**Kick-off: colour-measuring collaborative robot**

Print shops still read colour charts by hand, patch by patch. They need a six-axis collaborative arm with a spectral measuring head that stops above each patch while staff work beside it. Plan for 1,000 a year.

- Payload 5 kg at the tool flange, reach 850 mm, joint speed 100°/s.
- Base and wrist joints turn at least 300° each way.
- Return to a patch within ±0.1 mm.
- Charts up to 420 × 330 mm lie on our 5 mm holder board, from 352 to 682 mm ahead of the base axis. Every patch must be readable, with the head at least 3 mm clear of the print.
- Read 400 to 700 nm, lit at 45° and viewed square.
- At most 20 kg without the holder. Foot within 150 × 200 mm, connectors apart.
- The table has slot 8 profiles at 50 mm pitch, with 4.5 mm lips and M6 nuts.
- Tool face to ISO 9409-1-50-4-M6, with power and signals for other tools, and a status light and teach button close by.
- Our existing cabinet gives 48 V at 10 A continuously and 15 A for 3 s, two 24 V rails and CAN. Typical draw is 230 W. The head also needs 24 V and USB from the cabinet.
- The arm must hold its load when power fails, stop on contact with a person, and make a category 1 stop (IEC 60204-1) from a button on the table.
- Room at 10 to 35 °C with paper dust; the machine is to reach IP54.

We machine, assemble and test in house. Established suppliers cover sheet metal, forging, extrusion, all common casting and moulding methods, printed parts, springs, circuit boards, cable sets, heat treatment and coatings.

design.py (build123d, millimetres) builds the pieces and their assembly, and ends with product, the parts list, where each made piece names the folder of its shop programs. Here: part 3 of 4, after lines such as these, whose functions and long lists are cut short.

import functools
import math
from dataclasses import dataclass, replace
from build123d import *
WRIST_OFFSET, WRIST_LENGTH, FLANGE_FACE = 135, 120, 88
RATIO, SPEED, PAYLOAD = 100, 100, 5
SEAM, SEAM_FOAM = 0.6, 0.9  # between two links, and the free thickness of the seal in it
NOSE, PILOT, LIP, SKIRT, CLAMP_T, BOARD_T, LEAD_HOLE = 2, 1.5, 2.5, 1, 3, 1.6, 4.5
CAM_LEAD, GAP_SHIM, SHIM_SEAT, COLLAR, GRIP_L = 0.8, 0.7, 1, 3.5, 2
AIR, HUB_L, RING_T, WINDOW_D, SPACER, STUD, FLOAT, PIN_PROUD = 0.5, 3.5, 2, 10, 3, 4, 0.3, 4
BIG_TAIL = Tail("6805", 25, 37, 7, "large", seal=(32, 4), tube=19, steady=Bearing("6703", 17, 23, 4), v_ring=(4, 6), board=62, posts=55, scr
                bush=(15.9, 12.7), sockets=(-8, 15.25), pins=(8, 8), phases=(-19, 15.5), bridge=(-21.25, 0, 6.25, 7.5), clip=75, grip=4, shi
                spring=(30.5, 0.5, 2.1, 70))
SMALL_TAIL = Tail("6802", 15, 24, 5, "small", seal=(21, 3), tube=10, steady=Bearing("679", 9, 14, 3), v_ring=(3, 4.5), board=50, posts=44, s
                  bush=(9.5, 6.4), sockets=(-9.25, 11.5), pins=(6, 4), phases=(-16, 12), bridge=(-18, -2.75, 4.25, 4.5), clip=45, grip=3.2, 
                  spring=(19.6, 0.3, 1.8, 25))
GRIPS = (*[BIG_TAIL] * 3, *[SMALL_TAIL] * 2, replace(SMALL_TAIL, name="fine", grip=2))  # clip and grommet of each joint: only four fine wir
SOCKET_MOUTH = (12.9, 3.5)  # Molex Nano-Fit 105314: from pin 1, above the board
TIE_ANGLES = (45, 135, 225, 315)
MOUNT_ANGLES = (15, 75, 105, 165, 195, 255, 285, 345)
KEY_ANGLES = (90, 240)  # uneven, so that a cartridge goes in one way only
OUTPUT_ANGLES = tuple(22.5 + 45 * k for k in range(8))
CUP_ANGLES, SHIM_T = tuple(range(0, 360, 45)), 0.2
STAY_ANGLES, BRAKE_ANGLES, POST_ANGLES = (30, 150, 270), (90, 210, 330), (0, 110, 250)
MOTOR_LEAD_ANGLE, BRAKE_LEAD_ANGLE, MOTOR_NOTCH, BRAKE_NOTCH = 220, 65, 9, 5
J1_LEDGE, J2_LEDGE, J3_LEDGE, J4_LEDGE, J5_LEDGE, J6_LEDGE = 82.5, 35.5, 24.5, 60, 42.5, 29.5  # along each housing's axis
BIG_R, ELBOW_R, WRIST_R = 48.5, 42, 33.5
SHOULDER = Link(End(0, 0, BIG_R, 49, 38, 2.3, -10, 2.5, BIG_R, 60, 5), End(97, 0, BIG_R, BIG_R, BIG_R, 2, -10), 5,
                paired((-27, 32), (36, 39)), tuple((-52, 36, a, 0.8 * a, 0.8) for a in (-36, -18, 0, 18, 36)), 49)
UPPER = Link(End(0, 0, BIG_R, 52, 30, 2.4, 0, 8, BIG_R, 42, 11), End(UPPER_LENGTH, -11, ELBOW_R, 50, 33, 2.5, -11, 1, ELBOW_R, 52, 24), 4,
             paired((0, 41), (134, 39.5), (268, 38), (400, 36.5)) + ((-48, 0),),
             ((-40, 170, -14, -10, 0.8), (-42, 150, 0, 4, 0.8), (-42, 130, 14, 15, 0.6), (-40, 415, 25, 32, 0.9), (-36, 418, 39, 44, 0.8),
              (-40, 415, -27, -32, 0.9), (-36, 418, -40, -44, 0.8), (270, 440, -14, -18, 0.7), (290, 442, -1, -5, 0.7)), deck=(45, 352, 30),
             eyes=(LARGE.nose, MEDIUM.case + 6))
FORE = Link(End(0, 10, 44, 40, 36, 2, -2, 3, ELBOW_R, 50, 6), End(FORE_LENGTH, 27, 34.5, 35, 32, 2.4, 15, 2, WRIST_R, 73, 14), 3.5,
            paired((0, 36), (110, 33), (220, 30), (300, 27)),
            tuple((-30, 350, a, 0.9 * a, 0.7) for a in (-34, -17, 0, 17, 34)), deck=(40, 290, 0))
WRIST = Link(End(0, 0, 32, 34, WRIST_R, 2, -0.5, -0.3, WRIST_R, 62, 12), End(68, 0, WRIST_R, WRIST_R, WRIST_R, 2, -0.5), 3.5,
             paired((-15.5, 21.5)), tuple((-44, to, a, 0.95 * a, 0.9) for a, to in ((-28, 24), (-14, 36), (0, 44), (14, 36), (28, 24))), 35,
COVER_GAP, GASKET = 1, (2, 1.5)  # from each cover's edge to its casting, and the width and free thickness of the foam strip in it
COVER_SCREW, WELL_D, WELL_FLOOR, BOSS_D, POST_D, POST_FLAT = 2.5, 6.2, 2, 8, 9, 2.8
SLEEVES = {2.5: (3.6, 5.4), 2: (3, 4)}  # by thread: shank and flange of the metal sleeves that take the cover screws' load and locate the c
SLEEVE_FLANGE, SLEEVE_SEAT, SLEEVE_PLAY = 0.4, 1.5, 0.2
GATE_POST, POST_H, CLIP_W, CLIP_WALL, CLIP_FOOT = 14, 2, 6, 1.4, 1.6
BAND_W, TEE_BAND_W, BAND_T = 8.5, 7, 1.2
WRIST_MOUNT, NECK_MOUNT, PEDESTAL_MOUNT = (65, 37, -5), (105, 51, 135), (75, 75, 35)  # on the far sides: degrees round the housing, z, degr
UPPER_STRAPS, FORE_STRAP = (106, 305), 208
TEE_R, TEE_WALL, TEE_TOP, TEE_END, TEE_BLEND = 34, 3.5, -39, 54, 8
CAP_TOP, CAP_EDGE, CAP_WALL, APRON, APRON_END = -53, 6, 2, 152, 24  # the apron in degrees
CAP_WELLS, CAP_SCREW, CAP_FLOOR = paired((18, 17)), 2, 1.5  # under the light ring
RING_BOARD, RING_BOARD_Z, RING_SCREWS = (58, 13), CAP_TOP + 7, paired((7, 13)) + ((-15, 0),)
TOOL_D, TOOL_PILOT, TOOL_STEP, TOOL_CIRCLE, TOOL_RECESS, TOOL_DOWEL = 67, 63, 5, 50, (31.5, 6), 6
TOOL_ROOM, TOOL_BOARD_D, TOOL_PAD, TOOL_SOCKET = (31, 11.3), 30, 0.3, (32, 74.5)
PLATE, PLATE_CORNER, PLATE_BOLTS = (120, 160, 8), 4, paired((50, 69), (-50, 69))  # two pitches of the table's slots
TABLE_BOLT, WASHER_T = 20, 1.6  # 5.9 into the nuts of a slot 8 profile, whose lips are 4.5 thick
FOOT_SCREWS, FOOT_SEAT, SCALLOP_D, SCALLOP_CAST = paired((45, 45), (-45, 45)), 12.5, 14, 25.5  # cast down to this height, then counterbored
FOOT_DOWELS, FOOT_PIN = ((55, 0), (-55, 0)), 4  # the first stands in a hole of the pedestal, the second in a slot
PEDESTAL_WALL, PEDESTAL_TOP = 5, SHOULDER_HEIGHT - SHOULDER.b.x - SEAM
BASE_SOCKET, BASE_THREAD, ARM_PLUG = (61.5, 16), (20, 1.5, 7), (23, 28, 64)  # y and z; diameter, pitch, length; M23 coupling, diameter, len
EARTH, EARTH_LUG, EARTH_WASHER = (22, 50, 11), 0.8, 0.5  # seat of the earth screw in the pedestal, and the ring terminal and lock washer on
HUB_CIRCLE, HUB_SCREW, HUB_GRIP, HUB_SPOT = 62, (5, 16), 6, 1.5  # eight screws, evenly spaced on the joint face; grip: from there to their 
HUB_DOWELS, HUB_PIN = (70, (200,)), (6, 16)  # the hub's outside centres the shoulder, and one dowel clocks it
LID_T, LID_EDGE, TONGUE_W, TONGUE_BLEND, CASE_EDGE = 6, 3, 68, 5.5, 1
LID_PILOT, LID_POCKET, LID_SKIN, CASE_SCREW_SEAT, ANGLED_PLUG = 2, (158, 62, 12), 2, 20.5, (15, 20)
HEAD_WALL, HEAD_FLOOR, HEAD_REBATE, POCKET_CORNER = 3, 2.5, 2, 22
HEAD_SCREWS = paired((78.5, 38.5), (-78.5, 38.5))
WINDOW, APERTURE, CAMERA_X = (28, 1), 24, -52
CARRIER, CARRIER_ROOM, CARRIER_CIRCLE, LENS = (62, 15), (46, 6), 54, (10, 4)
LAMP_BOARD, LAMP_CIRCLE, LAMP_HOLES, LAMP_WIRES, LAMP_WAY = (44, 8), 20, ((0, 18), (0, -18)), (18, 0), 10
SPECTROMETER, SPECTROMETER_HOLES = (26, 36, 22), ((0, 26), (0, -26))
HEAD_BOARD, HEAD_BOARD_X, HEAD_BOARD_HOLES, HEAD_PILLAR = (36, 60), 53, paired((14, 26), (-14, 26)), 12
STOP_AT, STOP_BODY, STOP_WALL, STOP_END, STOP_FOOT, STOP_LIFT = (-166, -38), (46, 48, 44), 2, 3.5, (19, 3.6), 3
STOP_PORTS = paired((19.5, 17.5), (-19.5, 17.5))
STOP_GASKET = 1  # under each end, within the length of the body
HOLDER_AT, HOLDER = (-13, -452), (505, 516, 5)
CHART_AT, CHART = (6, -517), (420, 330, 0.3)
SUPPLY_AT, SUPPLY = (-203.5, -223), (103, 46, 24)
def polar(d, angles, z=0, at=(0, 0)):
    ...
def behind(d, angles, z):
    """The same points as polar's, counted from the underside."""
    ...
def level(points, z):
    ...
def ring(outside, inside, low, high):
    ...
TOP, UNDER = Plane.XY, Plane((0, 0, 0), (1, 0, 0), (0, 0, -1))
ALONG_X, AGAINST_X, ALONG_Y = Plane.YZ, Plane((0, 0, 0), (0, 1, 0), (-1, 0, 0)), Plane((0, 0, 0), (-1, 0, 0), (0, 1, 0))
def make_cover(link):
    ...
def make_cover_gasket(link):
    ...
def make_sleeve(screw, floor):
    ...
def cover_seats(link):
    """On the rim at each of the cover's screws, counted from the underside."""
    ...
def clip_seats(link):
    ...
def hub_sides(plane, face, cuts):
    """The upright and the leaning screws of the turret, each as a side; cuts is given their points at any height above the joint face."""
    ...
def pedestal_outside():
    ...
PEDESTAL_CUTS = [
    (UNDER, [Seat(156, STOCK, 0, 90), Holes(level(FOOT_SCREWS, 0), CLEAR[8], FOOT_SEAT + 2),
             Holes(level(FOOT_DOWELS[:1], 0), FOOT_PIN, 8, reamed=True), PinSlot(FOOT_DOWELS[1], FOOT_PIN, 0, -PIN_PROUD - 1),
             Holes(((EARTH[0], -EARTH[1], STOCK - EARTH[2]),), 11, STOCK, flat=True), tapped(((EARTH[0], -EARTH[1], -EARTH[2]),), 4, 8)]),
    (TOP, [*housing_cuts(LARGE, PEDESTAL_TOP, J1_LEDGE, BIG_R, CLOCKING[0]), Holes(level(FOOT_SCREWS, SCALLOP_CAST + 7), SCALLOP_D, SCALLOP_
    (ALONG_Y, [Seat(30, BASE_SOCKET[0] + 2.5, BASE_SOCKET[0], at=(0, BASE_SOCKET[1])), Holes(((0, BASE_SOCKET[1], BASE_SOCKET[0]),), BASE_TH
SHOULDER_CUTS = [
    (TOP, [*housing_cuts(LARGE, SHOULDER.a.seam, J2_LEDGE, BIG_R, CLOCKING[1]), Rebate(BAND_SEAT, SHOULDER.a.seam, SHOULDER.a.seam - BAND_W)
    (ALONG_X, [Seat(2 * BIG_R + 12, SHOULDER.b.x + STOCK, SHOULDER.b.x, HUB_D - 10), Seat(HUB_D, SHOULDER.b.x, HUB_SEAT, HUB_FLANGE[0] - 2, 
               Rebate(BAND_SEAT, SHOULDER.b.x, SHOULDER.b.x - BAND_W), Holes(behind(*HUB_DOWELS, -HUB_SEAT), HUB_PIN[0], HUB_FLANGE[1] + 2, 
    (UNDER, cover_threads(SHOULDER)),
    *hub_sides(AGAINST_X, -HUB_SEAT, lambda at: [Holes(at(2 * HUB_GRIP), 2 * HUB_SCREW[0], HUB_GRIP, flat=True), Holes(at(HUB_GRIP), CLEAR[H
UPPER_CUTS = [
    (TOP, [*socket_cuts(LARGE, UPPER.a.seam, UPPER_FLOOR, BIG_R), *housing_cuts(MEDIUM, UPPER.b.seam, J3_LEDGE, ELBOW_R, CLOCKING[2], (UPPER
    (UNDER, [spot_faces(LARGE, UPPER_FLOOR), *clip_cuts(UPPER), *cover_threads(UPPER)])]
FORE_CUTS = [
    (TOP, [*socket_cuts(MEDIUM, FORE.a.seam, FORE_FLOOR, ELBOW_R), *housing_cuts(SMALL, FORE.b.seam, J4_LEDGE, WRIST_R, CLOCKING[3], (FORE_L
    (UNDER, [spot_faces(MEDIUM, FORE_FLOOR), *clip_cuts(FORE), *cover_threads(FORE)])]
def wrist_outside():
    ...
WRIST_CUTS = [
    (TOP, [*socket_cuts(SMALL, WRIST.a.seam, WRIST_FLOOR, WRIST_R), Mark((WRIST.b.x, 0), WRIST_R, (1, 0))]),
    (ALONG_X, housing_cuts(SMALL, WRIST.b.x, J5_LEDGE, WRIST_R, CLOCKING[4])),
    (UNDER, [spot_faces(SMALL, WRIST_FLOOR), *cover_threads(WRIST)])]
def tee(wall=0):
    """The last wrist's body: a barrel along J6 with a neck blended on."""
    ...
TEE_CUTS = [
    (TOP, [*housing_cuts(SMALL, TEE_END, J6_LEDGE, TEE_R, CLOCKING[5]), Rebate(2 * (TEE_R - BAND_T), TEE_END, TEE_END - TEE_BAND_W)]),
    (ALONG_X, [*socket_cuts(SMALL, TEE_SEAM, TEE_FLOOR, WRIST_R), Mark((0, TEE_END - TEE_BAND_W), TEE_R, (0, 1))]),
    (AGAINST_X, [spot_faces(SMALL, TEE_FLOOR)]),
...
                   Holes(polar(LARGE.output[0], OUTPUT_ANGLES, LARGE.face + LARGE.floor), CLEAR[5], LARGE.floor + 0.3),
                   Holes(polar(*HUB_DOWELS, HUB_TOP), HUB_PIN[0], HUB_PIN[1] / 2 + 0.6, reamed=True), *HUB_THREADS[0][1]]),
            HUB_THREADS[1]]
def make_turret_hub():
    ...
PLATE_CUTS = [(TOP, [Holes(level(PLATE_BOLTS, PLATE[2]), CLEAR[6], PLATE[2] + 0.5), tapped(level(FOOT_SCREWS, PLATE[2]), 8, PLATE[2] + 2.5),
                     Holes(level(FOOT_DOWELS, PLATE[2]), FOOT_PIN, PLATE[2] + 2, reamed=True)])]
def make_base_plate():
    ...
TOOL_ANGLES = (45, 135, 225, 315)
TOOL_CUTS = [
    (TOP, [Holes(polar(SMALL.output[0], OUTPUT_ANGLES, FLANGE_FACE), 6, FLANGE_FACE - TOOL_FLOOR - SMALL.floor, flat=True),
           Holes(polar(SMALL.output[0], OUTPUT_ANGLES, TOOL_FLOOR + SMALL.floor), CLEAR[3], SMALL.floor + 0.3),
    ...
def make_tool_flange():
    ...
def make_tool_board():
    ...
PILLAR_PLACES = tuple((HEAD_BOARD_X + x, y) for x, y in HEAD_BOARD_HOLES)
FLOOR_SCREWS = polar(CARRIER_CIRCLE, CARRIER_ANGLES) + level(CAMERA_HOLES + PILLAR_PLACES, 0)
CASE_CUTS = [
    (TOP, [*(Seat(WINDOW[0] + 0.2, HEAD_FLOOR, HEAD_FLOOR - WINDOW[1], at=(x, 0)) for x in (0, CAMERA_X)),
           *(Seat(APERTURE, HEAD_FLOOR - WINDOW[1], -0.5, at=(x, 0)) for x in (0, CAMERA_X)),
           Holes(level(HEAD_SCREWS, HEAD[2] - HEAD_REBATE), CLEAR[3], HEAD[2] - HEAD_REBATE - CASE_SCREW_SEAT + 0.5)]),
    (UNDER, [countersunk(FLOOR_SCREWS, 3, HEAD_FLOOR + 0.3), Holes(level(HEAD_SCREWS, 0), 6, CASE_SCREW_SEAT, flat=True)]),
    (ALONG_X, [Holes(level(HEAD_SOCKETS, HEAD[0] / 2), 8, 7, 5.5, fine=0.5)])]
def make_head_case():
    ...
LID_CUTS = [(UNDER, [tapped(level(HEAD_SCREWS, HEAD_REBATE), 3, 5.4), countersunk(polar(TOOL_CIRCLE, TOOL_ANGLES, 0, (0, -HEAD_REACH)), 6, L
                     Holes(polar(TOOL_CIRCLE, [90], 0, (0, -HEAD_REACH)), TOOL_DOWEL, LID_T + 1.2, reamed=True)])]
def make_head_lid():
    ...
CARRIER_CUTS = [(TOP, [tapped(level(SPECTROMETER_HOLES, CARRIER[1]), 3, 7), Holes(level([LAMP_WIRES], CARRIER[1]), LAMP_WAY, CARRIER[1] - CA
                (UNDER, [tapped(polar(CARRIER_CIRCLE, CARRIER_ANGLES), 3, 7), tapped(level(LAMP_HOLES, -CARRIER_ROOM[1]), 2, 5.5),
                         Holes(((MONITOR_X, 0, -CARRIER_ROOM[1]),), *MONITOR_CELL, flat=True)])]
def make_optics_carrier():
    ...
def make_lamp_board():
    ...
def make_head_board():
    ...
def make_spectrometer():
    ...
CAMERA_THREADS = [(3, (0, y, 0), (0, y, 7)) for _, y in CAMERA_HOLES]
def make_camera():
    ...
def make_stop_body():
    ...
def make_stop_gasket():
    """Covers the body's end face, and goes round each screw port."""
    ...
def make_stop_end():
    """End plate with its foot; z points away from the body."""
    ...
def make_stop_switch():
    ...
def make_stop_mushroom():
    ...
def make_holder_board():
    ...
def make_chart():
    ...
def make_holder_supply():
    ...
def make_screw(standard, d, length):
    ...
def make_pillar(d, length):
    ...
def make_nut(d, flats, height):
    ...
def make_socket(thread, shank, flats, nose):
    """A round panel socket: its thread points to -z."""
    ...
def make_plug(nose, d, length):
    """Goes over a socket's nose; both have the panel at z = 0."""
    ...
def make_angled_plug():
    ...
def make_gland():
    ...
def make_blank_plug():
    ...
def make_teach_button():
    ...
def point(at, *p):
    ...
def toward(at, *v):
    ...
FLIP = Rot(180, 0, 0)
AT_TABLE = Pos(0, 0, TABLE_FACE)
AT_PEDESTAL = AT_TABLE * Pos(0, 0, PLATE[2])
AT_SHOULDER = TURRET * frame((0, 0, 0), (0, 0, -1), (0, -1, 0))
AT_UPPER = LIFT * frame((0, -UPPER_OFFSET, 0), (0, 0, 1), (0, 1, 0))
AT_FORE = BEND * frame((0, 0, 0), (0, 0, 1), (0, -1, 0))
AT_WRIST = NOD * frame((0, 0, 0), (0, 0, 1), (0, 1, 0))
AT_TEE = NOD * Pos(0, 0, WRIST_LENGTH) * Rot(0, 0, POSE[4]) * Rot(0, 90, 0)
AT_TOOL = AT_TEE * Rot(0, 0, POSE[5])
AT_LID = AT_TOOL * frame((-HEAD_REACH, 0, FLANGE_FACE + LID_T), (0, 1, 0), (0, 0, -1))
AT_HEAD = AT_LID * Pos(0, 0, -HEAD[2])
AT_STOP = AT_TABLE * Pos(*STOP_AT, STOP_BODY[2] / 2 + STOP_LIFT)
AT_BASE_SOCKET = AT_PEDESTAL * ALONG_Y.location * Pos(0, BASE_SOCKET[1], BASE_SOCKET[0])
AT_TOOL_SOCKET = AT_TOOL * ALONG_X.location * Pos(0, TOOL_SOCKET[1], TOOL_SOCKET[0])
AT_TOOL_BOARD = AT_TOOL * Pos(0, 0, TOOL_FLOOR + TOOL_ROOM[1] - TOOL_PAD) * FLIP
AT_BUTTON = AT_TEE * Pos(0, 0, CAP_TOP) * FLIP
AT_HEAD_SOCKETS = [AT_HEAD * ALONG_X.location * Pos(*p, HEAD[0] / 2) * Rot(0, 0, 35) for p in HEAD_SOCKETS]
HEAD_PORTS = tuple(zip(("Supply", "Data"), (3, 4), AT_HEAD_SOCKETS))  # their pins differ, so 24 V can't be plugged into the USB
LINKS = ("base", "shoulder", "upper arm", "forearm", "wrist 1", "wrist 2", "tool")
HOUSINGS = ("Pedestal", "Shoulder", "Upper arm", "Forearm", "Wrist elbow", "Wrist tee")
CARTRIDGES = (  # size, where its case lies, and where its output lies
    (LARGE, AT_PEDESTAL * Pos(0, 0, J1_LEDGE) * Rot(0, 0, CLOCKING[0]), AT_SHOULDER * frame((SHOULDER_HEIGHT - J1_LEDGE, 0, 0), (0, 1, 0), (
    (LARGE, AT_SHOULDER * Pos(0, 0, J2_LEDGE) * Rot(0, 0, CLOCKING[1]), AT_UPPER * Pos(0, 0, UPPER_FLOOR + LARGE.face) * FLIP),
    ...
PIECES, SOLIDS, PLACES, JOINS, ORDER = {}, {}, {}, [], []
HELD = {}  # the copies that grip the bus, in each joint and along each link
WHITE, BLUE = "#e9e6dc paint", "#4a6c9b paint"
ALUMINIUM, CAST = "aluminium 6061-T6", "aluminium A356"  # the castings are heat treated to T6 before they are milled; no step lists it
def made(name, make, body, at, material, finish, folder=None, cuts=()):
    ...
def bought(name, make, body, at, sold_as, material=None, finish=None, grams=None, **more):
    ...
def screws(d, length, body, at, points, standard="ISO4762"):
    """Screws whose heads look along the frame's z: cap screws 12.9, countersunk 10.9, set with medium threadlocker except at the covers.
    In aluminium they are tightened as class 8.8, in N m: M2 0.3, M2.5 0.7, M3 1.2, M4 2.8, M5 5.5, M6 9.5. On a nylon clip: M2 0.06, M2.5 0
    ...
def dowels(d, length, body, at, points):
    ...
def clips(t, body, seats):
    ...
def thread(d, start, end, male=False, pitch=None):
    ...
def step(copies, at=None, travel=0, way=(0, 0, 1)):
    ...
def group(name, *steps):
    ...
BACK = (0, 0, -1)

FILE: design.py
def lay_cartridge(k):
    """Builds joint k aside and screws it into its housing."""
    s, at, out = CARTRIDGES[k]
    t, n, j, case, link, rotor = s.tail, s.name, f"J{k + 1}", LINKS[k], LINKS[k + 1], f"J{k + 1} rotor"
    rear, on_board = at * FLIP, at * Pos(0, 0, s.board) * FLIP
    weigh = lambda *grams: grams[(25, 20, 14).index(n)]
    motor = f"frameless torque motor {s.motor[0]} x {s.motor[1]}, 48 V, {s.motor[5]} N m"
    gear = f"strain wave reducer, hollow cup component set {s.wave}, high torque, {RATIO} to 1, ring and boss to drawing"
    roller = f"bolted crossed roller bearing {t.steady.shaft} x {s.d} x {s.layers[4] + NOSE}, {s.rollers[0]} mm rollers, tilting moment {s.rollers[1]} N m, sealed, rings to drawing"
    holding = f"hollow spring-applied brake {s.brake_size[4]} N m, 24 V {s.brake_size[5]} W, {s.brake_size[0]} x {s.brake_size[1]}"
    encoder = f"dual-track magnetic ring encoder {t.tracks}, absolute 19 bit, 3.3 V"
    thin = f"thin-section ball bearing {t.steady.bearing}, {t.steady.shaft} x {t.steady.race} x {t.steady.width}"
    washer = "bearing preload wave washer {} x {} x {}, free height {}, {} N".format(t.race, *t.spring)

    shell = made(f"Motor case {n}", lambda: make_motor_case(s), case, at, ALUMINIUM, "aluminium", cuts=motor_case_cuts(s))
    plate = made(f"Adapter plate {n}", lambda: make_adapter_plate(s), case, at, ALUMINIUM, "aluminium")
    barrel = made(f"Gear case {n}", lambda: make_gear_case(s), case, at, ALUMINIUM, "aluminium")
    shaft = made(f"Rotor shaft {n}", lambda: make_rotor_shaft(s), rotor, at, "alloy steel 42CrMo4", "steel")
    tube = made(f"Cable tube {n}", lambda: make_cable_tube(s), link, out, ALUMINIUM, "aluminium")
    clamp = made(f"Clamp ring {n}", lambda: make_clamp_ring(s), link, out, "steel C45", "blackened steel")
    tail = made(f"Tail plate {n}", lambda: make_tail_plate(s), case, at, ALUMINIUM, "aluminium", cuts=tail_plate_cuts(s))
    board = made(f"Drive board {t.name}", lambda: make_drive_board(t), case, on_board, "FR4", "green")
    stator = bought(f"Stator {n}", lambda: make_stator(s), case, at, motor, "laminated silicon steel", "steel", weigh(161, 88, 40))
    coils = bought(f"Winding {n}", lambda: make_winding(s), case, [at * Pos(0, 0, s.stack) * FLIP, at * Pos(0, 0, s.stack + s.motor[1])], motor, "copper, potted", "copper", weigh(45, 28, 16))
    magnets = bought(f"Magnet rotor {n}", lambda: make_magnet_rotor(s), rotor, at, motor, "steel ring with neodymium magnets", "nickel", weigh(112, 65, 33))
    grams = {25: (126, 171, 73), 20: (70, 113, 43), 17: (45, 49, 25), 14: (27, 69, 20)}[s.wave]
    wave = bought(f"Wave generator {s.wave}", lambda: make_wave_generator(s), rotor, at, gear, "bearing steel", "bright steel", grams[0])
    spline = bought(f"Circular spline {s.wave}", lambda: make_circular_spline(s), case, at, gear, "cast iron", "grey steel", grams[1])
    cup = bought(f"Flexspline {s.wave}", lambda: make_flexspline(s), link, out, gear, "alloy steel", "bright steel", grams[2])
    outer = bought(f"Output bearing {n} outer ring", lambda: make_roller_outer(s), case, at, roller, "bearing steel", "steel", weigh(262, 192, 71))
    inner = bought(f"Output bearing {n} inner ring", lambda: make_roller_inner(s), link, out, roller, "bearing steel", "steel", weigh(378, 256, 119),
                   threads=[thread(*hole) for hole in roller_threads(s)])
    shim = bought(f"Friction shim {n}", lambda: make_friction_shim(s), link, out, f"diamond-coated friction shim {s.boss[0]} x {SHIM_T}", "spring steel", "nickel", weigh(1.3, 0.8, 0.4))
    v_ring = bought(f"V-ring {t.name}", lambda: make_v_ring(t), link, out * Pos(0, 0, s.gear), f"V-ring seal, type A, for a {t.tube} mm shaft, nbr",
                    "rubber NBR", "black rubber", weigh(1.5, 1.5, 0.5))
    seats = [at * Pos(0, 0, s.wall - t.width), at * Pos(0, 0, s.front)]
    races = bought(f"Bearing {t.bearing} outer ring", lambda: make_bearing_outer(t), case, seats, f"BEARING {t.bearing}")
    cones = bought(f"Bearing {t.bearing} inner ring", lambda: make_bearing_inner(t), rotor, seats, f"BEARING {t.bearing}")
    spring = bought(f"Wave spring {t.name}", lambda: make_wave_spring(t), case, at * Pos(0, 0, s.back + 1), washer, "spring steel", "steel", weigh(1.3, 1.3, 0.3), flexible=True)
    seal = bought(f"Lip seal {t.name}", lambda: make_lip_seal(t), case, at * Pos(0, 0, s.seal),
                  f"rotary shaft seal {t.shaft} x {t.seal[0]} x {t.seal[1]}, nbr", "rubber NBR", "black rubber", weigh(3, 3, 1))
    o_rings = bought(f"O-ring {s.pilot}x1", lambda: Solid.make_torus(s.pilot / 2 + 0.5, 0.5), case,
                     [at * Pos(0, 0, z) for z in (s.spline + LIP + 0.4, s.gear - 0.4, s.roller + 0.4)], f"ORING {s.pilot}x1")
    brake = bought(f"Brake {n}", lambda: make_brake(s), case, at, holding, "mild steel S235", "zinc steel", weigh(205, 135, 57))
    disc = bought(f"Brake disc {n}", lambda: make_brake_disc(s), rotor, at, holding, "steel hub with linings", "black linings", weigh(27, 21, 9))
    fast = bought(f"Motor track {t.name}", lambda: make_motor_track(t), rotor, at * Pos(0, 0, s.rings), encoder, "aluminium with magnetic rubber", "dark grey", weigh(13, 13, 10),
                  threads=[thread(*track_thread(t))])
    slow = bought(f"Output track {t.name}", lambda: make_output_track(t), link, out * Pos(0, 0, s.rings), encoder, "aluminium with magnetic rubber", "dark grey", weigh(4.5, 4.5, 3))
    shims = bought(f"Gap shim {t.name}", lambda: ring(t.shim, t.steady.shaft + 0.1, 0, GAP_SHIM), link, out * Pos(0, 0, gap_shim(s)[0]),
                   f"pack of shim rings DIN 988, {t.steady.shaft} x {t.shim} x {GAP_SHIM}", "spring steel", "steel", weigh(1.2, 1.2, 0.6))
    reader = bought(f"Encoder reader {t.name}", lambda: make_reader(t), case, at * Pos(0, 0, s.board), encoder, "FR4", "black plastic", 0.5)
    steady = [bought(f"Bearing {t.steady.bearing} {name} ring", lambda: make(t.steady), body, at * Pos(0, 0, s.steady), thin, "bearing steel", "steel", mass)
              for name, make, body, mass in (("inner", make_bearing_inner, link, weigh(1.4, 1.4, 0.4)), ("outer", make_bearing_outer, case, weigh(3, 3, 1.1)))]
    spacers = bought(f"Spacer {t.name}", lambda: ring(2 * t.screw, t.screw + 0.2, -SPACER, 0), case, [on_board * Pos(*p) for p in polar(t.posts, POST_ANGLES)],
                     f"solder-on spacer {t.screw + 0.2} x {2 * t.screw} x {SPACER}", "brass C360", "nickel", weigh(0.35, 0.35, 0.2))
    pads = bought("Heat pad", lambda: make_heat_pad(t), case, [at * Pos(*t.bridge[:2], s.steady) * FLIP], "insulating gap pad 14 x 18 x 2.5, 5 W/m K, adhesive on one face",
                  "silicone", "grey rubber", 1.5) if t is BIG_TAIL else []
    bush = bought(f"Bush {t.name}", lambda: make_bush(t), case, on_board, f"nylon snap bushing {t.bush[0]} x {t.bush[1]}", "PA6", "black plastic", weigh(0.5, 0.5, 0.3))
    g = GRIPS[k]
    grommet = bought(f"Grommet {g.name}", lambda: make_grommet(g), link, out * Pos(0, 0, s.face - AIR), f"split plug grommet {g.bore} x {g.grip}", "silicone", "grey rubber", weigh(1, 1, 0.3))
    clip, = clips(g, case, [board_clip(k)])

    cup_screws = screws(*s.boss[3:], link, out * FLIP, behind(s.boss[2], CUP_ANGLES, clamp_face(s)))
    ties = screws(s.screw[0], s.screw[2], case, at, polar(s.ties, TIE_ANGLES, s.heads))
    mounts = screws(*s.screw[:2], case, at, polar(s.circle, MOUNT_ANGLES, s.heads))
    keys = dowels(s.screw[0], s.key[0], case, at, polar(s.circle, KEY_ANGLES, -s.key[1]))
    brake_screws = screws(t.screw, s.brake_size[3], case, rear, brake_heads(s))
    sideways = at * ALONG_X.location
    set_screw = screws(2, 8, rotor, sideways, [(0, s.hub - HUB_L / 2, rotor_steps(s)[0][0] / 2 + 8)], "ISO4026")
    tail_screws = screws(t.screw, t.stay[0], case, rear, behind(s.stays, STAY_ANGLES, s.steady), "ISO10642")
    board_screws = screws(t.screw, 8, case, on_board, polar(t.posts, POST_ANGLES[1:], BOARD_T)) + screws(t.screw, 10, case, board_clip(k), [(0, 0, CLIP_FOOT)])
    dowel, = dowels(*s.output[3:], link, out, polar(s.output[0], [0], s.face + PIN_PROUD - s.output[4]))

    HELD[k] = clip, grommet
    JOINS.extend([[stator, shell, "glue"], [seal, plate, "press"], [races[1], plate, "glue"], [clamp, tube, "glue"], [slow, tube, "glue"], [dowel, inner, "press"], [bush, board, "snap"],
                  *([part, shaft, "glue"] for part in (magnets, wave)), *([cone, shaft, "press"] for cone in cones), *([key, plate, "press"] for key in keys),
                  *([part, tube, "press"] for part in (v_ring, steady[0], grommet)), *([part, board, "solder"] for part in (reader, *spacers)), *([pad, tail, "glue"] for pad in pads)])
    # The ring goes over the relaxed cup first, in plain view; the cam is then turned into the cup by its shaft, and the motor case closes the stack.
    # Each bearing is pressed on by its inner ring, and its seat then slides over it.
    meshing = s.layers[2] + LIP
    ORDER.extend([
        group(j, step([inner, outer]), step(dowel, at, 15), step(shim, at, 20, BACK), step(cup, at, 20, BACK),
              group(f"{j} tube", step(tube), step(clamp, at, 30)), step(f"@{j} tube", at, 55, BACK), step(cup_screws, at, 40, BACK), step(v_ring, at, 110, BACK),
              step(o_rings[2], at, 120, BACK), step(barrel, at, 120, BACK),
              group(f"{j} ring", step(spline), step(o_rings[1], at, 10), step(o_rings[0], at, 10, BACK)), step(f"@{j} ring", at, 100, BACK),
              group(rotor, step(shaft), step(magnets, at, 70, BACK), step([races[0], cones[0]], at, 35, BACK), step([races[1], cones[1]], at, 30),
                    group(f"{j} adapter", step(plate), step(seal, at, 20, BACK)), step(f"@{j} adapter", at, 40), step(wave, at, 20)),
              {"put": ["@" + rotor], "path": [toward(at, 0, 0, -meshing), toward(at, 0, 0, -90)], "lead": meshing, "at": point(at, 0, 0, 0)}, step(keys, at, 45, BACK),
              group(f"{j} motor", step(shell), step(spring, at, 50), step([stator, *coils], at, 45)), step(f"@{j} motor", at, 80, BACK), step(ties, at, 65),
              step([brake, disc], at, 40, BACK), step(brake_screws, at, 25, BACK), step(fast, at, 20, BACK), step(set_screw, sideways, 15), step(shims, at, 15, BACK), step(slow, at, 15, BACK),
              step(steady, at, 10, BACK), step(tail, at, 35, BACK), step(tail_screws + pads, at, 35, BACK),
              group(f"{j} board", step(board), step([reader, *spacers], at, 10), step(bush, at, 10, BACK)), step(f"@{j} board", at, 15, BACK),
              step(clip, at, 15, BACK), step(board_screws, at, 15, BACK), step(grommet, at, 15)),
        step("@" + j, at, 145), step(mounts, at, 80)])


def board_clip(k):
    """The seat of the bus's clip, under the first screw of joint k's board."""
    s, at, _ = CARTRIDGES[k]
    return at * Pos(s.tail.posts / 2, 0, s.board - BOARD_T) * FLIP * Rot(0, 0, s.tail.clip)


def of_joint(piece, k, each=1, by="name"):
    """Joint k's first copy of a piece that is named for its size."""
    sizes = [getattr(size, by) for size, _, _ in CARTRIDGES]
    return f"{piece} {sizes[k]}-{each * sizes[:k].count(sizes[k]) + 1}"


def of_tail(piece, k):
    tail = CARTRIDGES[k][0].tail
    return f"{piece} {tail.name}-{sum(c[0].tail is tail for c in CARTRIDGES[:k]) + 1}"


def lay_link(k, copy):
    """Puts a link on the output of joint k and screws it down."""
    s, _, out = CARTRIDGES[k]
    circle, size, length = s.output[:3]
    ORDER.extend([step(copy, out, 50), step(screws(size, length, LINKS[k + 1], out, polar(circle, OUTPUT_ANGLES, s.face + s.floor)), out, 75)])


def lay_seam_seal(k, z, radius):
    s, at, _ = CARTRIDGES[k]
    seal = bought(f"Seam seal {s.name}", lambda: make_seam_seal(s, radius), LINKS[k], at * Pos(0, 0, z),
                  f"self-adhesive dust seal {s.d + 0.6:g} x {2 * radius - 1.4:g} x {SEAM_FOAM}, closed-cell EPDM foam with a PTFE face", "foam", "dark grey rubber", 0.2)
    JOINS.append([seal, f"{HOUSINGS[k]}-1", "glue"])
    ORDER.append(step(seal, at, 40))


def lay_band(name, body, at, radius, width, finish, folder):
    band = made(name, lambda: make_band(radius, width), body, at, "silicone", finish, folder)
    ORDER.append({"put": [band], "in_place": "opened"})


def lay_clips(link, body, at):
    seats = [at * Pos(*p) * FLIP for p in clip_seats(link)]
    HELD[link] = list(zip(clips(BIG_TAIL, body, seats), seats))
    ORDER.extend([step([clip for clip, _ in HELD[link]], at, 20, BACK), step([screws(COVER_SCREW, 6, body, seat, [(0, 0, CLIP_FOOT)])[0] for seat in seats], at, 20, BACK)])


def lay_base():
    (d, pitch, shank), seat = BASE_THREAD, AT_PEDESTAL * Pos(*EARTH) * FLIP
    pedestal = made("Pedestal", make_pedestal, "base", AT_PEDESTAL, CAST, WHITE, cuts=PEDESTAL_CUTS)
    socket = bought("Base socket", lambda: make_socket(d, shank, 25, ARM_PLUG[0]), "base", AT_BASE_SOCKET, "M23 power panel socket, 7 pins and earth, 63 V 28 A", "brass C360", "nickel", 45,
                    threads=[thread(d, (0, 0, 0), (0, 0, -shank), True, pitch), coupling(ARM_PLUG[0], True)])
    washer = bought("Earth lock washer", lambda: ring(8, 4.3, 0, EARTH_WASHER), "base", seat * Pos(0, 0, EARTH_LUG), "serrated lock washer DIN 6798 A 4.3", "spring steel", "zinc steel", 0.1)
    ORDER.extend([step(pedestal), step(socket, AT_BASE_SOCKET, 20), step(washer, seat, 25), step(screws(4, 8, "base", seat, [(0, 0, EARTH_LUG + EARTH_WASHER)]), seat, 25)])
    lay_cartridge(0)
    lay_seam_seal(0, PEDESTAL_TOP - J1_LEDGE, BIG_R)


def lay_plate():
    plate = made("Base plate", make_base_plate, "base", AT_TABLE, "mild steel S235", "zinc steel", cuts=PLATE_CUTS)
    plug = bought("Arm plug", lambda: make_plug(*ARM_PLUG), "base", AT_BASE_SOCKET, "M23 power plug with screen clamp, 7 pins and earth, 63 V 28 A", "zinc alloy shell", "nickel", 110,
                  threads=[coupling(ARM_PLUG[0])])
    pins = dowels(FOOT_PIN, 10, "base", AT_TABLE, level(FOOT_DOWELS, PLATE[2] + PIN_PROUD - 10))
    washers = bought("Washer M6", lambda: ring(12, 6.4, 0, WASHER_T), "base", [AT_PEDESTAL * Pos(*p) for p in PLATE_BOLTS], "ISO7089 M6")
    bolts = bought("Table bolt", lambda: make_screw("ISO4017", 6, TABLE_BOLT), "base", [AT_PEDESTAL * Pos(*p, WASHER_T) for p in PLATE_BOLTS], f"ISO4017 M6x{TABLE_BOLT}")
    JOINS.extend([pin, plate, "press"] for pin in pins)
    ORDER.extend([group("plate", step(plate), step(pins, AT_TABLE, 15)), step("@plate", AT_TABLE, 20, BACK),
                  *({"put": screws(8, 20, "base", AT_PEDESTAL, [(x, y, FOOT_SEAT)]), "path": [[0, 0, 85], [2 * x, 2 * y, 0]]} for x, y in FOOT_SCREWS),
                  step(washers, AT_TABLE, 20), step(bolts, AT_TABLE, 30), step(plug, AT_BASE_SOCKET, 20)])


def lay_arm():
    out = CARTRIDGES[0][2]
    hub = made("Turret hub", make_turret_hub, "shoulder", out, ALUMINIUM, "aluminium", cuts=HUB_CUTS)
    pins = dowels(*HUB_PIN, "shoulder", out, polar(*HUB_DOWELS, HUB_TOP - HUB_PIN[1] / 2))
    JOINS.extend([pin, hub, "press"] for pin in pins)
    ORDER.append(group("hub", step(hub), step(pins, out, 15)))
    lay_link(0, "@hub")
    ORDER.append(step(made("Shoulder", make_shoulder, "shoulder", AT_SHOULDER, CAST, WHITE, cuts=SHOULDER_CUTS), AT_PEDESTAL, 35))
    for plane, heads in hub_sides(TOP, HUB_TOP, lambda at: at(HUB_GRIP)):
        ORDER.append(step(screws(*HUB_SCREW, "shoulder", out * plane.location, heads), out * plane.location, 150))
    lay_band("Base band", "shoulder", AT_SHOULDER * ALONG_X.location * Pos(0, 0, SHOULDER.b.x - BAND_W), BIG_R, BAND_W, "#44587f rubber", "big_band")
    lay_band("Shoulder band", "shoulder", AT_SHOULDER * Pos(0, 0, SHOULDER.a.seam - BAND_W), BIG_R, BAND_W, "#e9e6dc rubber", "big_band")
    lay_cartridge(1)
    lay_seam_seal(1, SHOULDER.a.seam - J2_LEDGE, BIG_R)
    lay_plate()  # shuts the pedestal once its board is plugged
    lay_link(1, made("Upper arm", make_upper_arm, "upper arm", AT_UPPER, CAST, WHITE, cuts=UPPER_CUTS))
    lay_clips(UPPER, "upper arm", AT_UPPER)
    lay_cartridge(2)
    lay_seam_seal(2, UPPER.b.seam - J3_LEDGE, ELBOW_R)
    lay_link(2, made("Forearm", make_forearm, "forearm", AT_FORE, CAST, WHITE, cuts=FORE_CUTS))
    lay_clips(FORE, "forearm", AT_FORE)
    lay_cartridge(3)
    lay_seam_seal(3, FORE.b.seam - J4_LEDGE, WRIST_R)
    lay_link(3, made("Wrist elbow", make_wrist_elbow, "wrist 1", AT_WRIST, CAST, WHITE, cuts=WRIST_CUTS))
    lay_cartridge(4)
    lay_seam_seal(4, WRIST.b.x - J5_LEDGE, WRIST_R)
    lay_link(4, made("Wrist tee", make_wrist_tee, "wrist 2", AT_TEE, CAST, WHITE, cuts=TEE_CUTS))
    lay_band("Wrist band", "wrist 2", AT_TEE * Pos(0, 0, TEE_END - TEE_BAND_W), TEE_R, TEE_BAND_W, "#44587f rubber", "wrist_band")
    lay_cartridge(5)
    lay_seam_seal(5, TEE_END - J6_LEDGE, WRIST_R)
    flange = made("Tool flange", make_tool_flange, "tool", AT_TOOL, ALUMINIUM, "aluminium", cuts=TOOL_CUTS)
    board = made("Tool board", make_tool_board, "tool", AT_TOOL_BOARD, "FR4", "green")
    socket = bought("Tool socket", lambda: make_socket(8, 5, 10, 8), "tool", AT_TOOL_SOCKET, "M8 panel socket, 8 pins, 30 V 1.5 A", "brass C360", "nickel", 5, threads=M8_THREAD)
    pad = bought("Tool board pad", lambda: ring(TOOL_BOARD_D, 0, -TOOL_PAD, 0), "tool", AT_TOOL_BOARD, f"insulating heat pad {TOOL_BOARD_D} x {TOOL_PAD}, adhesive on both faces",
                 "silicone", "grey rubber", 0.4)
    JOINS.extend([[pad, flange, "glue"], [board, pad, "glue"]])
    ORDER.append(group("tool end", step(flange), step(pad, AT_TOOL, 35, BACK), step(board, AT_TOOL, 35, BACK), step(socket, AT_TOOL_SOCKET, 15)))
    lay_link(5, "@tool end")


def coupling(d, male=False):
    """The thread of a round connector, IEC 61076-2."""
    return thread(d, (0, 0, 3), (0, 0, 8), male, 1)


M8_THREAD = [thread(8, (0, 0, 0), (0, 0, -5), True, 0.5)]


def lay_gasket(cover, make, body, at):
    gasket = bought(f"{cover} gasket", make, body, at, f"self-adhesive sealing strip {GASKET[0]} x {GASKET[1]}, closed-cell EPDM foam with a PTFE face, cut to length",
                    "foam", "dark grey rubber", 0.3)
    JOINS.append([gasket, f"{HOUSINGS[LINKS.index(body)]}-1", "glue"])
    ORDER.append(step(gasket, at, 80, BACK))


def lay_cover_screws(screw, floor, body, at, seats):
    """They go in dry, as threadlocker cracks ABS, and clamp their sleeves on the casting."""
    shank, flange = SLEEVES[screw]
    sleeves = bought(f"Cover sleeve M{screw}", lambda: make_sleeve(screw, floor), body, [at * FLIP * Pos(*p) for p in seats],
                     f"flanged compression limiter {screw + SLEEVE_PLAY} x {shank} x {floor + SLEEVE_SEAT}, flange {flange}", "brass C360", "blackened steel", 0.15)
    ORDER.extend([step(sleeves, at, 50, BACK), step(screws(screw, 8, body, at * FLIP * Pos(0, 0, floor + SLEEVE_FLANGE), seats), at, 50, BACK)])


def lay_covers():
    for name, link, body, at in (("Shoulder cap", SHOULDER, "shoulder", AT_SHOULDER), ("Upper arm cover", UPPER, "upper arm", AT_UPPER),
                                 ("Forearm cover", FORE, "forearm", AT_FORE), ("Wrist dome", WRIST, "wrist 1", AT_WRIST)):
        lay_gasket(name, lambda: make_cover_gasket(link), body, at)
        ORDER.append(step(made(name, lambda: make_cover(link), body, at, "ABS", BLUE), at, 60, BACK))
        lay_cover_screws(COVER_SCREW, WELL_FLOOR, body, at, cover_seats(link))
    lay_gasket("Wrist cap", make_cap_gasket, "wrist 2", AT_TEE)
    cap = made("Wrist cap", make_wrist_cap, "wrist 2", AT_TEE, "ABS", BLUE)
    light = made("Light ring", make_light_ring, "wrist 2", AT_TEE * Pos(0, 0, CAP_TOP - 0.4), "acrylic", "white plastic")
    board = made("Ring board", make_ring_board, "wrist 2", AT_TEE * Pos(0, 0, RING_BOARD_Z), "FR4", "white")
    fixings = bought("Ring board screw", lambda: make_screw("TAPPING", 2.2, 6.5), "wrist 2", [AT_TEE * Pos(*p, RING_BOARD_Z + BOARD_T) for p in RING_SCREWS], "TAPPING 2.2x6.5")
    button = bought("Teach button", make_teach_button, "wrist 2", AT_BUTTON, "push button 10 mm, 1 NO", "PC", "white plastic", 2, threads=[thread(10, (0, 0, 0), (0, 0, -9), True, 0.75)])
    nut = bought("Teach button nut", lambda: make_nut(10, 13, 2), "wrist 2", AT_BUTTON * Pos(0, 0, -5), "panel nut M10 x 0.75", "brass C360", "nickel", 1,
                 threads=[thread(10, (0, 0, 0), (0, 0, 2), pitch=0.75)])
    JOINS.append([light, cap, "glue"])  # peelable tape, as the cap's screws lie under the ring
    ORDER.extend([group("cap", step(cap), step(button, AT_BUTTON, 15), step(nut, AT_BUTTON, 80, BACK), step(board, AT_TEE, 80), step(fixings, AT_TEE, 80)), step("@cap", AT_BUTTON, 80)])
    lay_cover_screws(CAP_SCREW, CAP_FLOOR, "wrist 2", AT_TEE, level(CAP_WELLS, -TEE_TOP))
    ORDER.append(step(light, AT_BUTTON, 10))

def lay_head():
    lid = made("Head lid", make_head_lid, "tool", AT_LID, ALUMINIUM, "#9a9ea1 anodised aluminium", cuts=LID_CUTS)
    case = made("Head case", make_head_case, "tool", AT_HEAD, ALUMINIUM, "#0b0b0c anodised aluminium", cuts=CASE_CUTS)
    inside, under = AT_HEAD * Pos(0, 0, HEAD_FLOOR), AT_HEAD * FLIP
    ceiling = inside * Pos(0, 0, CARRIER_ROOM[1]) * FLIP
    carrier = made("Optics carrier", make_optics_carrier, "tool", inside, ALUMINIUM, "#0b0b0c anodised aluminium", cuts=CARRIER_CUTS)
    lamps = made("Lamp board", make_lamp_board, "tool", ceiling, "FR4", "black")
    board = made("Head board", make_head_board, "tool", inside * Pos(HEAD_BOARD_X, 0, HEAD_PILLAR), "FR4", "green")
    sensor = bought("Spectrometer", make_spectrometer, "tool", inside * Pos(0, 0, CARRIER[1]), "grating spectrometer module 380 to 780 nm with pickup lens, 3.3 V", "aluminium", "aluminium", 45)
    camera = bought("Camera", make_camera, "tool", inside * Pos(CAMERA_X, 0), "close-up camera module with lens, SPI, 3.3 V", "aluminium", "dark grey", 40,
                    threads=[thread(*hole) for hole in CAMERA_THREADS])
    windows = bought("Window", lambda: ring(WINDOW[0], 0, -WINDOW[1], 0), "tool", [inside, inside * Pos(CAMERA_X, 0)], "coated glass window 28 x 1", "glass", "clear", 1.5)
    pillars = bought("Head pillar", lambda: make_pillar(3, HEAD_PILLAR), "tool", [inside * Pos(*p) for p in PILLAR_PLACES], f"hexagon standoff M3 x {HEAD_PILLAR}",
                     "brass C360", "brass", 2, threads=[thread(3, (0, 0, 0), (0, 0, HEAD_PILLAR))])
    sockets = [bought(f"{name} socket", lambda: make_socket(8, 5, 10, 8), "tool", at, f"M8 panel socket, {pins} pins, 30 V 3 A", "brass C360", "nickel", 5,
                      threads=[*M8_THREAD, coupling(8, True)]) for name, pins, at in HEAD_PORTS]
    plugs = [bought(f"{name} plug", make_angled_plug, "tool", at, f"M8 angled plug, {pins} pins, 30 V 3 A", "PA6", "black plastic", 6, threads=[coupling(8)])
             for name, pins, at in HEAD_PORTS]
    pin, = dowels(TOOL_DOWEL, 10, "tool", AT_TOOL, polar(TOOL_CIRCLE, [180], FLANGE_FACE - 5))
    JOINS.extend([[pin, lid, "press"], *([window, case, "glue"] for window in windows)])
    ORDER.extend([
        group("lid", step(lid), step(pin, AT_LID, 15)), step("@lid", under, 20),
        step(screws(6, 16, "tool", AT_TOOL, polar(TOOL_CIRCLE, TOOL_ANGLES, FLANGE_FACE + LID_T), "ISO10642"), under, 25),
        group("head", step(case), step(windows, inside, 55),
              group("optics", step(carrier), step(lamps, under, 15), step(screws(2, 6, "tool", ceiling, level(LAMP_HOLES, BOARD_T)), under, 15),
                    step(sensor, inside, 20), step(screws(3, 8, "tool", inside, level(SPECTROMETER_HOLES, CARRIER[1] + 2)), inside, 30)),
              step("@optics", inside, 55), step(camera, inside, 55), step(pillars, inside, 55), step(screws(3, 8, "tool", under, FLOOR_SCREWS, "ISO10642"), under, 15),
              step(board, inside, 45), step(screws(3, 6, "tool", inside, level(PILLAR_PLACES, HEAD_PILLAR + BOARD_T)), inside, 45), step(sockets, AT_HEAD_SOCKETS[0], 15)),
        step("@head", under, 30), step(screws(3, 30, "tool", under, level(HEAD_SCREWS, -CASE_SCREW_SEAT)), under, 55), step(plugs, AT_HEAD_SOCKETS[0], 15)])
    for name, link, x, body, at in STRAPS:
        strap = bought(name, lambda: make_strap(link, x, LEAD_ANGLE[link]), body, at, "hook-and-loop cable strap 9 x 350", "nylon fabric", "white plastic", 3, flexible=True)
        JOINS.append([strap, "Upper arm-1" if link is UPPER else "Forearm-1", "tie"])  # closed on itself by its hooks
        ORDER.append({"put": [strap], "in_place": "wound"})
    for name, outside, place, host, body, at in TIE_MOUNTS:
        seat = at * mount_seat(outside, *place)
        mount = bought(name, lambda: make_tie_mount(outside, place), body, seat, "round cable tie mount 19 for curved faces, with acrylic foam adhesive", "PA6", "white plastic", 1)
        JOINS.append([mount, f"{host}-1", "glue"])
        ORDER.append(step(mount, seat, 15))


STRAPS = (("Lower strap", UPPER, UPPER_STRAPS[0], "upper arm", AT_UPPER), ("Upper strap", UPPER, UPPER_STRAPS[1], "upper arm", AT_UPPER),
          ("Forearm strap", FORE, FORE_STRAP, "forearm", AT_FORE))
TIE_MOUNTS = (("Neck tie mount", wrist_outside, NECK_MOUNT, "Wrist elbow", "wrist 1", AT_WRIST), ("Wrist tie mount", tee, WRIST_MOUNT, "Wrist tee", "wrist 2", AT_TEE),
              ("Pedestal tie mount", pedestal_outside, PEDESTAL_MOUNT, "Pedestal", "base", AT_PEDESTAL))
LEAD_ANGLE = {UPPER: -115, FORE: 22}
AT_STOP_TOP = AT_STOP * Pos(0, 0, STOP_BODY[2] / 2)
AT_STOP_ENDS = [AT_STOP * Rot(0, 0, a) * ALONG_X.location * Pos(0, 0, STOP_BODY[0] / 2) for a in (0, 180)]
AT_SUPPLY = AT_TABLE * Pos(*SUPPLY_AT, HOLDER[2])


def lay_table():
    sold_as, (near, far) = "mushroom-head stop switch, 16 mm bush, 30 mm head, twist release, 2 NC", AT_STOP_ENDS
    body = made("Stop box body", make_stop_body, "base", AT_STOP, "aluminium 6063-T6", "#b4b6b6 anodised aluminium")
    ends = [made("Stop box end", make_stop_end, "base", at, "ABS", "#5c5f61 plastic") for at in AT_STOP_ENDS]
    gaskets = bought("Stop box gasket", make_stop_gasket, "base", [at * Pos(0, 0, -STOP_GASKET) for at in AT_STOP_ENDS],
                     f"die-cut gasket {STOP_BODY[1]} x {STOP_BODY[2]} x {STOP_GASKET}, nbr, adhesive on one face", "rubber NBR", "black rubber", 0.5)
    switch = bought("Stop box switch", make_stop_switch, "base", AT_STOP_TOP, sold_as, "PA6", "#f0b418 plastic", 12, threads=[thread(16, (0, 0, 0), (0, 0, -9.5), True, 1)])
    mushroom = bought("Stop box mushroom", make_stop_mushroom, "stop button", AT_STOP_TOP, sold_as, "PA6", "#b5122b plastic", 6)
    nut = bought("Stop switch nut", lambda: make_nut(16, 19, 4), "base", AT_STOP_TOP * Pos(0, 0, -STOP_WALL - 4), "panel nut M16 x 1", "PA6", "grey plastic", 1.5,
                 threads=[thread(16, (0, 0, 0), (0, 0, 4), pitch=1)])
    gland = bought("Gland", make_gland, "base", near * Pos(0, 0, STOP_END), "short cable gland M12 x 1.5", "PA6", "light grey plastic", 4, threads=[thread(12, (0, 0, 0), (0, 0, -8), True, 1.5)])
    lock_nuts = bought("Gland nut", lambda: make_nut(12, 16, 4), "base", [at * Pos(0, 0, -4) for at in AT_STOP_ENDS], "lock nut M12 x 1.5", "PA6", "light grey plastic", 1,
                       threads=[thread(12, (0, 0, 0), (0, 0, 4), pitch=1.5)])
    blank = bought("Blanking plug", make_blank_plug, "base", far * Pos(0, 0, STOP_END), "screw plug M12 x 1.5", "PA6", "#5c5f61 plastic", 1,
                   threads=[thread(12, (0, 0, 0), (0, 0, -8), True, 1.5)])
    fixings = [bought("Tapping screw", lambda: make_screw("TAPPING", 2.9, 9.5), "base", [at * Pos(*p, 1.8) for p in STOP_PORTS], "TAPPING 2.9x9.5") for at in AT_STOP_ENDS]
    holder = "electrostatic sample holder with its 12 V supply unit"
    board = bought("Holder board", make_holder_board, "base", AT_TABLE * Pos(*HOLDER_AT), holder, "phenolic laminate", "#f2f2f0 plastic", 1500, prop=True)
    chart = bought("Chart", make_chart, "base", AT_TABLE * Pos(*CHART_AT, HOLDER[2]), "printed sheet", "paper", "#fafafa paint", 30, prop=True)
    supply = bought("Holder supply", make_holder_supply, "base", AT_SUPPLY, holder, "ABS", "black plastic", 110, prop=True)
    JOINS.extend([[chart, board, "rests"], [supply, board, "rests"], *([gasket, plate, "glue"] for gasket, plate in zip(gaskets, ends))])
    ORDER.extend([
        group("stop box", step(body), step([switch, mushroom], AT_STOP, 35), {"put": [nut], "path": [[0, 0, -27], [40, 0, 0]]},
              group("gland end", step(ends[0]), step(gaskets[0], near, 10, BACK), step(gland, near, 25), step(lock_nuts[0], near, 15, BACK)), step("@gland end", near, 20), step(fixings[0], near, 30),
              group("blind end", step(ends[1]), step(gaskets[1], far, 10, BACK), step(blank, far, 25), step(lock_nuts[1], far, 15, BACK)), step("@blind end", far, 20), step(fixings[1], far, 30)),
        step("@stop box", AT_STOP, 40), step(board, AT_TABLE, 20), step(chart, AT_TABLE, 20), step(supply, AT_TABLE, 20)])


# ================================================================ wiring
# Three rails come from the controller's cabinet to the base socket, and go on from drive board to drive board (J2 to J1) through each hollow shaft, with their return:
#   48 V: the six bridges and nothing else. At rated torque and full speed they draw 5, 5, 2.5, 1.1, 0.7 and 0.7 A. The supply gives 10 A without end, behind a slow 10 A fuse,
#     and limits at 15 A, which it gives for 3 s. With the other rails that is 5.7 A at most in each of the return's three contacts.
#     Each wrist board fuses what it passes on at 2 A. Each board clamps the rail with a suppressor diode; soft start and braking resistor are in the cabinet.
#   24 V, 0.7 A, 1 A fuse: logic, encoders, ring light and, behind an electronic fuse, the tool socket. It stays on in a stop. Each board makes its 3.3 V from it.
#   24 V, 1.4 A, 2 A fuse (+24VB): the gate drivers and, through a fuse on each board, the brakes.
# CAN: a twisted pair on plugs of its own, from board to board (J7 to J6); in the arm cable it has its own screen.
# Stop button: two opening contacts, by their own cable to the cabinet's safety relay. The drives ramp down under power and close their brakes (category 1 of IEC 60204-1);
#   after 0.3 s the relay cuts the 48 V and the brakes' rail, so the brakes close whatever the boards do.
# To free a person, the cabinet's hold-to-run key gives back the brakes' rail alone, and one joint at a time is released.
# Each motor: three leads to a plug at the bridge of its own drive board (J3). Each brake: two leads to a plug at that board's switch (J4), which is read back.
# Both encoder tracks of a joint: the reader under its drive board. A cartridge's zero is measured against its dowels on the bench, and stored on its board.
#   Board and cabinet each store the joint's turn; if they differ, it is set anew at the zero marks.
# Earth: from the socket's eighth pin to a screw in the pedestal; the cable's screen ends in the plug's metal shell.
# Ring light and teach button: the ring board, on the last drive board (J5).
# 24 V, 0.2 A and USB: from the cabinet to the head, outside the arm; it has a fuse of its own. Lamps, spectrometer, camera: the head board.
# Amps are those without end; a motor peaks at 2.5 times its figure, for some tenths of a second.
POWER = (("+48V", "red"), ("GND", "black"))
BUS = (*POWER, ("+24V", "orange"), *POWER, ("+24VB", "violet"), *POWER)  # from pin 1 on; a wrist board takes in the first six
RAILS = dict(BUS)  # and gives out each rail once, on four pins
CAN = [(net, f"AWG28 PTFE flex {colour}", 0.05) for net, colour in (("CANH", "white"), ("CANL", "blue"))]
BUS_AMPS = ((10, 0.7, 1.4), (10, 0.7, 1.1), (5, 0.7, 0.75), (2.5, 0.65, 0.5), (1.4, 0.65, 0.35), (0.7, 0.6, 0.2), (0, 0.5, 0))  # the three rails into each joint and the tool
BUS_GAUGES = (20, 22, 22, 20, 24, 24, 26)  # of 48 V and return: several fine wires bear a joint's twist, which one thick wire would not
MOTOR_AMPS = {25: 8.2, 20: 5.5, 14: 3.4}
COLOURS = ("white", "brown", "green", "yellow", "grey", "pink", "blue", "red")
BASE_PINS = ("+48V", "GND", "spare", "+24V", "+24VB", "CANH", "CANL", "PE")
BUS_LENGTHS = ((65, 48), (20, 169, 115), (20, 171, 105, 110, 140, 95), (20, 159, 85, 90, 115, 75), (14, 124, 42), (14, 124, 58), (14, 124, 58))
CAN_LENGTHS = ((40,), (30, 171, 105), (30, 172, 107, 110, 140, 80), (30, 162, 87, 90, 115, 66), (38, 41), (38, 54), (38,))
CAN_ASIDE = 0.8  # the pair lies beside the rails, and together they fill each clip and grommet
MOTOR_LENGTHS, BRAKE_LENGTHS = {25: 60, 20: 55, 14: 42}, {25: 26, 20: 26, 14: 12}


def end(copy, by, at, place, out, row=None, **more):
    return {"on": copy, "by": by, "at": point(at, *place), "out": toward(at, *out), **({"row": toward(at, *row)} if row else {}), **more}


def cups(copy, at, depth, circle, count):
    """The solder cups behind a round socket or switch."""
    pins = {str(k + 1): point(at, *p) for k, p in enumerate(polar(circle, [45 + 360 * n / count for n in range(count)], -depth))}
    return end(copy, "solder", at, (0, 0, -depth), BACK, pins=pins)


def over_table(*places):
    return [point(AT_TABLE, *p) for p in places]


def leaves(place, out):
    return {"by": "open", "at": point(AT_TABLE, *place), "out": list(out)}


def lead(name, after, a, b, run, wires, holds=None):
    """A harness between two ends; wires are net, size and amps from pin 1 on."""
    return {"name": name, "after": after, "ends": {"a": a, "b": b}, "holds": holds or {}, "runs": [["a", *run, "b"]],
            "wires": [[net, f"a.{k + 1}", f"b.{k + 1}", size, amps] for k, (net, size, amps) in enumerate(wires)]}


def signals(nets):
    return [(net, f"AWG28 PTFE {colour}", 0.5 if net in ("+24V", "TOOL24", "DO1", "DO2", "GND") else 0.05) for net, colour in zip(nets.split(), COLOURS)]


def bus_amps(k):
    drives, logic, brakes = BUS_AMPS[k]
    return {"+48V": drives, "GND": round(drives + logic + brakes, 2), "+24V": logic, "+24VB": brakes}


def bus_wires(k):
    """Into joint k: 48 V and return each share their current among three contacts, or two into the first wrist; beyond it one is enough."""
    pins = BUS[:CARTRIDGES[k][0].tail.pins[0]] if k < 4 else list(RAILS.items())
    return [(net, f"AWG{BUS_GAUGES[k] if (net, colour) in POWER else 26} PTFE flex {colour}", round(bus_amps(k)[net] / pins.count((net, colour)), 2)) for net, colour in pins]


def bus_socket(k, ref):
    s, at, _ = CARTRIDGES[k]
    key = {"J1": "black housing, key A", "J2": "white housing, key B"}.get(ref, "in and out carry the same pair, so either way is right")
    on_bench = {"after": f"@J{k + 1} board"} if ref in ("J2", "J7") else {}  # before the clip goes on
    if ref == "J2" and s.tail is SMALL_TAIL:  # a square socket is given by its mouth and its row
        mouth = (s.tail.sockets[0] + SOCKET_MOUTH[0], -s.tail.sockets[1], s.board - BOARD_T - SOCKET_MOUTH[1])
        return end(of_tail("Drive board", k), "Nano-Fit 2x2", at, mouth, (1, 0, 0), (0, 1, 0), keyed=key, **on_bench)
    return {"board": of_tail("Drive board", k), "ref": ref, "out": toward(at, *(BACK if ref in ("J6", "J7") and s.tail is SMALL_TAIL else (1, 0, 0))), "keyed": key, **on_bench}


def base_bus():
    """From the base socket to the first board and the earth screw. A power contact's cup takes the three wires of its rail."""
    socket = cups("Base socket-1", AT_BASE_SOCKET, BASE_THREAD[2], 12, len(BASE_PINS))
    power = lead("Bus 1", "@J1", socket, bus_socket(0, "J1"), [BUS_LENGTHS[0][0], point(AT_PEDESTAL, -22, 38, 10)], bus_wires(0))
    data = lead("CAN 1", "@J1", socket, bus_socket(0, "J6"), [CAN_LENGTHS[0][0], point(AT_PEDESTAL, -4, 40, 8)], CAN)
    power["ends"]["pe"] = end("Pedestal-1", "ring M4", AT_PEDESTAL, EARTH, (0, -1, 0), BACK)
    power["runs"].append(["a", BUS_LENGTHS[0][1], point(AT_PEDESTAL, 10, 40, 20), "pe"])
    power["wires"].append(["PE", "a", "pe.1", "1.5 mm2 green-yellow"])
    for wire in power["wires"] + data["wires"]:
        wire[1] = f"a.{BASE_PINS.index(wire[0]) + 1}"
    return [power, twisted(data)]


def twisted(harness):
    return harness | {"runs": [{"via": run, "cover": "twisted"} for run in harness["runs"]]}


def beyond_tube(k):
    """Where the fitter leads the wires, from the grommet of the joint before k."""
    on, places = ((AT_SHOULDER, ((75, 0, -2), (50, 12, -28))), (AT_UPPER, ((3, 0, -15), (35, -4, -36))), (AT_FORE, ((3, 0, 6), (25, -3, -6))),
                  (AT_WRIST, ((-8, -13, 24),)), (AT_TEE, ((29, 3, -6), (27, 8, -22))), (AT_TOOL_BOARD, (*polar(24, (50, 10, -30), 8.5), (2, -1, 5))))[k - 1]
    return [point(on, *p) for p in places]


def bus_way(k, lengths, aside=0):
    """Run and holds from the board before joint k; it twists between that board's clip and the grommet on its tube. aside: from the middle of each hold."""
    def clip_hold(clip, seat, t):
        return {"by": clip, "at": point(seat, 0, t.loop[0] - aside, t.loop[1]), "along": toward(seat, 1, 0, 0)}

    (s, at, _), (clip, grommet), link = CARTRIDGES[k - 1], HELD[k - 1], {2: UPPER, 3: FORE}.get(k)
    mouth, lane = s.board - BOARD_T - COLLAR, at * Pos(0, CAN_ASIDE - 3 * aside, 0)
    holds = {"clip": clip_hold(clip, board_clip(k - 1), GRIPS[k - 1]), "grommet": {"by": grommet, "at": point(at, 0, -aside, s.face - AIR + GRIP_L / 2), "along": toward(at, 0, 0, 1)}}
    bow = ((15, 11, mouth - 4), (5, 6, mouth - 7)) if s.tail is BIG_TAIL else ((6, 1, mouth - 6),)
    run = [lengths[0], "clip", lengths[1], *(point(lane, *p) for p in (*bow, (0, 0, mouth), (0, 0, s.gear))), "grommet", lengths[2], *beyond_tube(k)]
    for n, held in enumerate(HELD.get(link, ())):
        holds[f"c{n}"] = clip_hold(*held, BIG_TAIL)
        run += [f"c{n}", lengths[3 + n]]
    return run, holds


def arm_bus(k):
    """Through a wide tube into joint k: the rails, whose housing goes on after threading, and beside them the twisted CAN pair."""
    (run, holds), (pair_run, pair_holds) = bus_way(k, BUS_LENGTHS[k]), bus_way(k, CAN_LENGTHS[k], CAN_ASIDE)
    return [lead(f"Bus {k + 1}", f"@J{k + 1}", bus_socket(k - 1, "J2"), bus_socket(k, "J1") | {"fitted_in_place": True}, run, bus_wires(k), holds),
            twisted(lead(f"CAN {k + 1}", f"@J{k + 1}", bus_socket(k - 1, "J7"), bus_socket(k, "J6"), pair_run, CAN, pair_holds))]


def wrist_bus(k):
    """Through a narrow tube into joint k: one loom of three twisted pairs, of which CAN is one."""
    run, holds = bus_way(k, BUS_LENGTHS[k])
    rails = [(f"+48VF>{net}" if net == "+48V" else net, *rest) for net, *rest in bus_wires(k)]
    loom = lead(f"Bus {k + 1}", f"@J{k + 1}", bus_socket(k - 1, "J2"), bus_socket(k, "J1") | {"fitted_in_place": True}, run, rails, holds)
    for wire, rail in zip(loom["wires"], RAILS.items()):
        wire[2] = f"b.{BUS.index(rail) + 1}"
    loom["ends"] |= {"c": bus_socket(k - 1, "J7"), "d": bus_socket(k, "J6")}
    loom["runs"] += [["c", CAN_LENGTHS[k][0], "clip"], ["grommet", CAN_LENGTHS[k][1], *beyond_tube(k), "d"]]
    loom["wires"] += [[net, f"c.{n + 1}", f"d.{n + 1}", *rest] for n, (net, *rest) in enumerate(CAN)]
    return twisted(loom)


def tool_bus():
    """Two twisted pairs go on to the tool: 24 V and CAN."""
    run, holds = bus_way(6, BUS_LENGTHS[6])
    loom = lead("Bus 7", "@J6", bus_socket(5, "J2"), {"board": "Tool board-1", "ref": "J1", "fitted_in_place": True}, run, [], holds)
    loom["ends"]["c"] = bus_socket(5, "J7")
    loom["runs"].append(["c", CAN_LENGTHS[6][0], "clip"])
    loom["wires"] += [[net, f"a.{n + 2}", f"b.{n + 1}", f"AWG{BUS_GAUGES[6]} PTFE flex {colour}", bus_amps(6)[net]] for n, (net, colour) in enumerate(BUS[1:3])]
    loom["wires"] += [[net, f"c.{n + 1}", f"b.{n + 3}", *rest] for n, (net, *rest) in enumerate(CAN)]
    return twisted(loom)


def joint_leads(k):
    """The leads of motor and brake lie in the notches of tail plate and board."""
    (s, at, _), board = CARTRIDGES[k], of_tail("Drive board", k)
    coil, = polar(s.motor[0] - 8, [MOTOR_LEAD_ANGLE], s.stack - s.motor[2])
    way = [point(at, *polar(s.leads + 0.5, [MOTOR_LEAD_ANGLE], z)[0]) for z in (s.back - 2, s.steady)]
    side, outward, across_it = polar(s.brake_size[0], [BRAKE_LEAD_ANGLE], s.brake + 3) + polar(2, [BRAKE_LEAD_ANGLE], -1) + polar(2, [BRAKE_LEAD_ANGLE - 90])
    gauge, amps = 24 if s.tail is SMALL_TAIL else 18, round(s.brake_size[5] / 24, 2)
    notch = [point(at, *polar(s.tail.board - 4, [BRAKE_LEAD_ANGLE], s.board - BOARD_T)[0])] if s.tail is BIG_TAIL else []  # a small board's socket faces the brake
    return [lead(f"Motor {k + 1}", f"@J{k + 1} board", end(of_joint("Winding", k, 2), "lead", at, coil, BACK, polar(2, [MOTOR_LEAD_ANGLE - 90])[0], pitch=1.2),
                 {"board": board, "ref": "J3", "out": toward(at, 0, -1, 0), "fitted_in_place": True}, [MOTOR_LENGTHS[s.name], *way],
                 [(net, f"AWG{gauge} PTFE {colour}", MOTOR_AMPS[s.name]) for net, colour in zip("UVW", ("red", "white", "black"))]),
            lead(f"Brake {k + 1}", f"@J{k + 1} board", end(of_joint("Brake", k), "lead", at, side, outward, across_it, pitch=1.2), {"board": board, "ref": "J4"},
                 [BRAKE_LENGTHS[s.name], *notch], [("COIL", "AWG28 PTFE violet", amps), ("BRAKE", "AWG28 PTFE blue", amps)])]
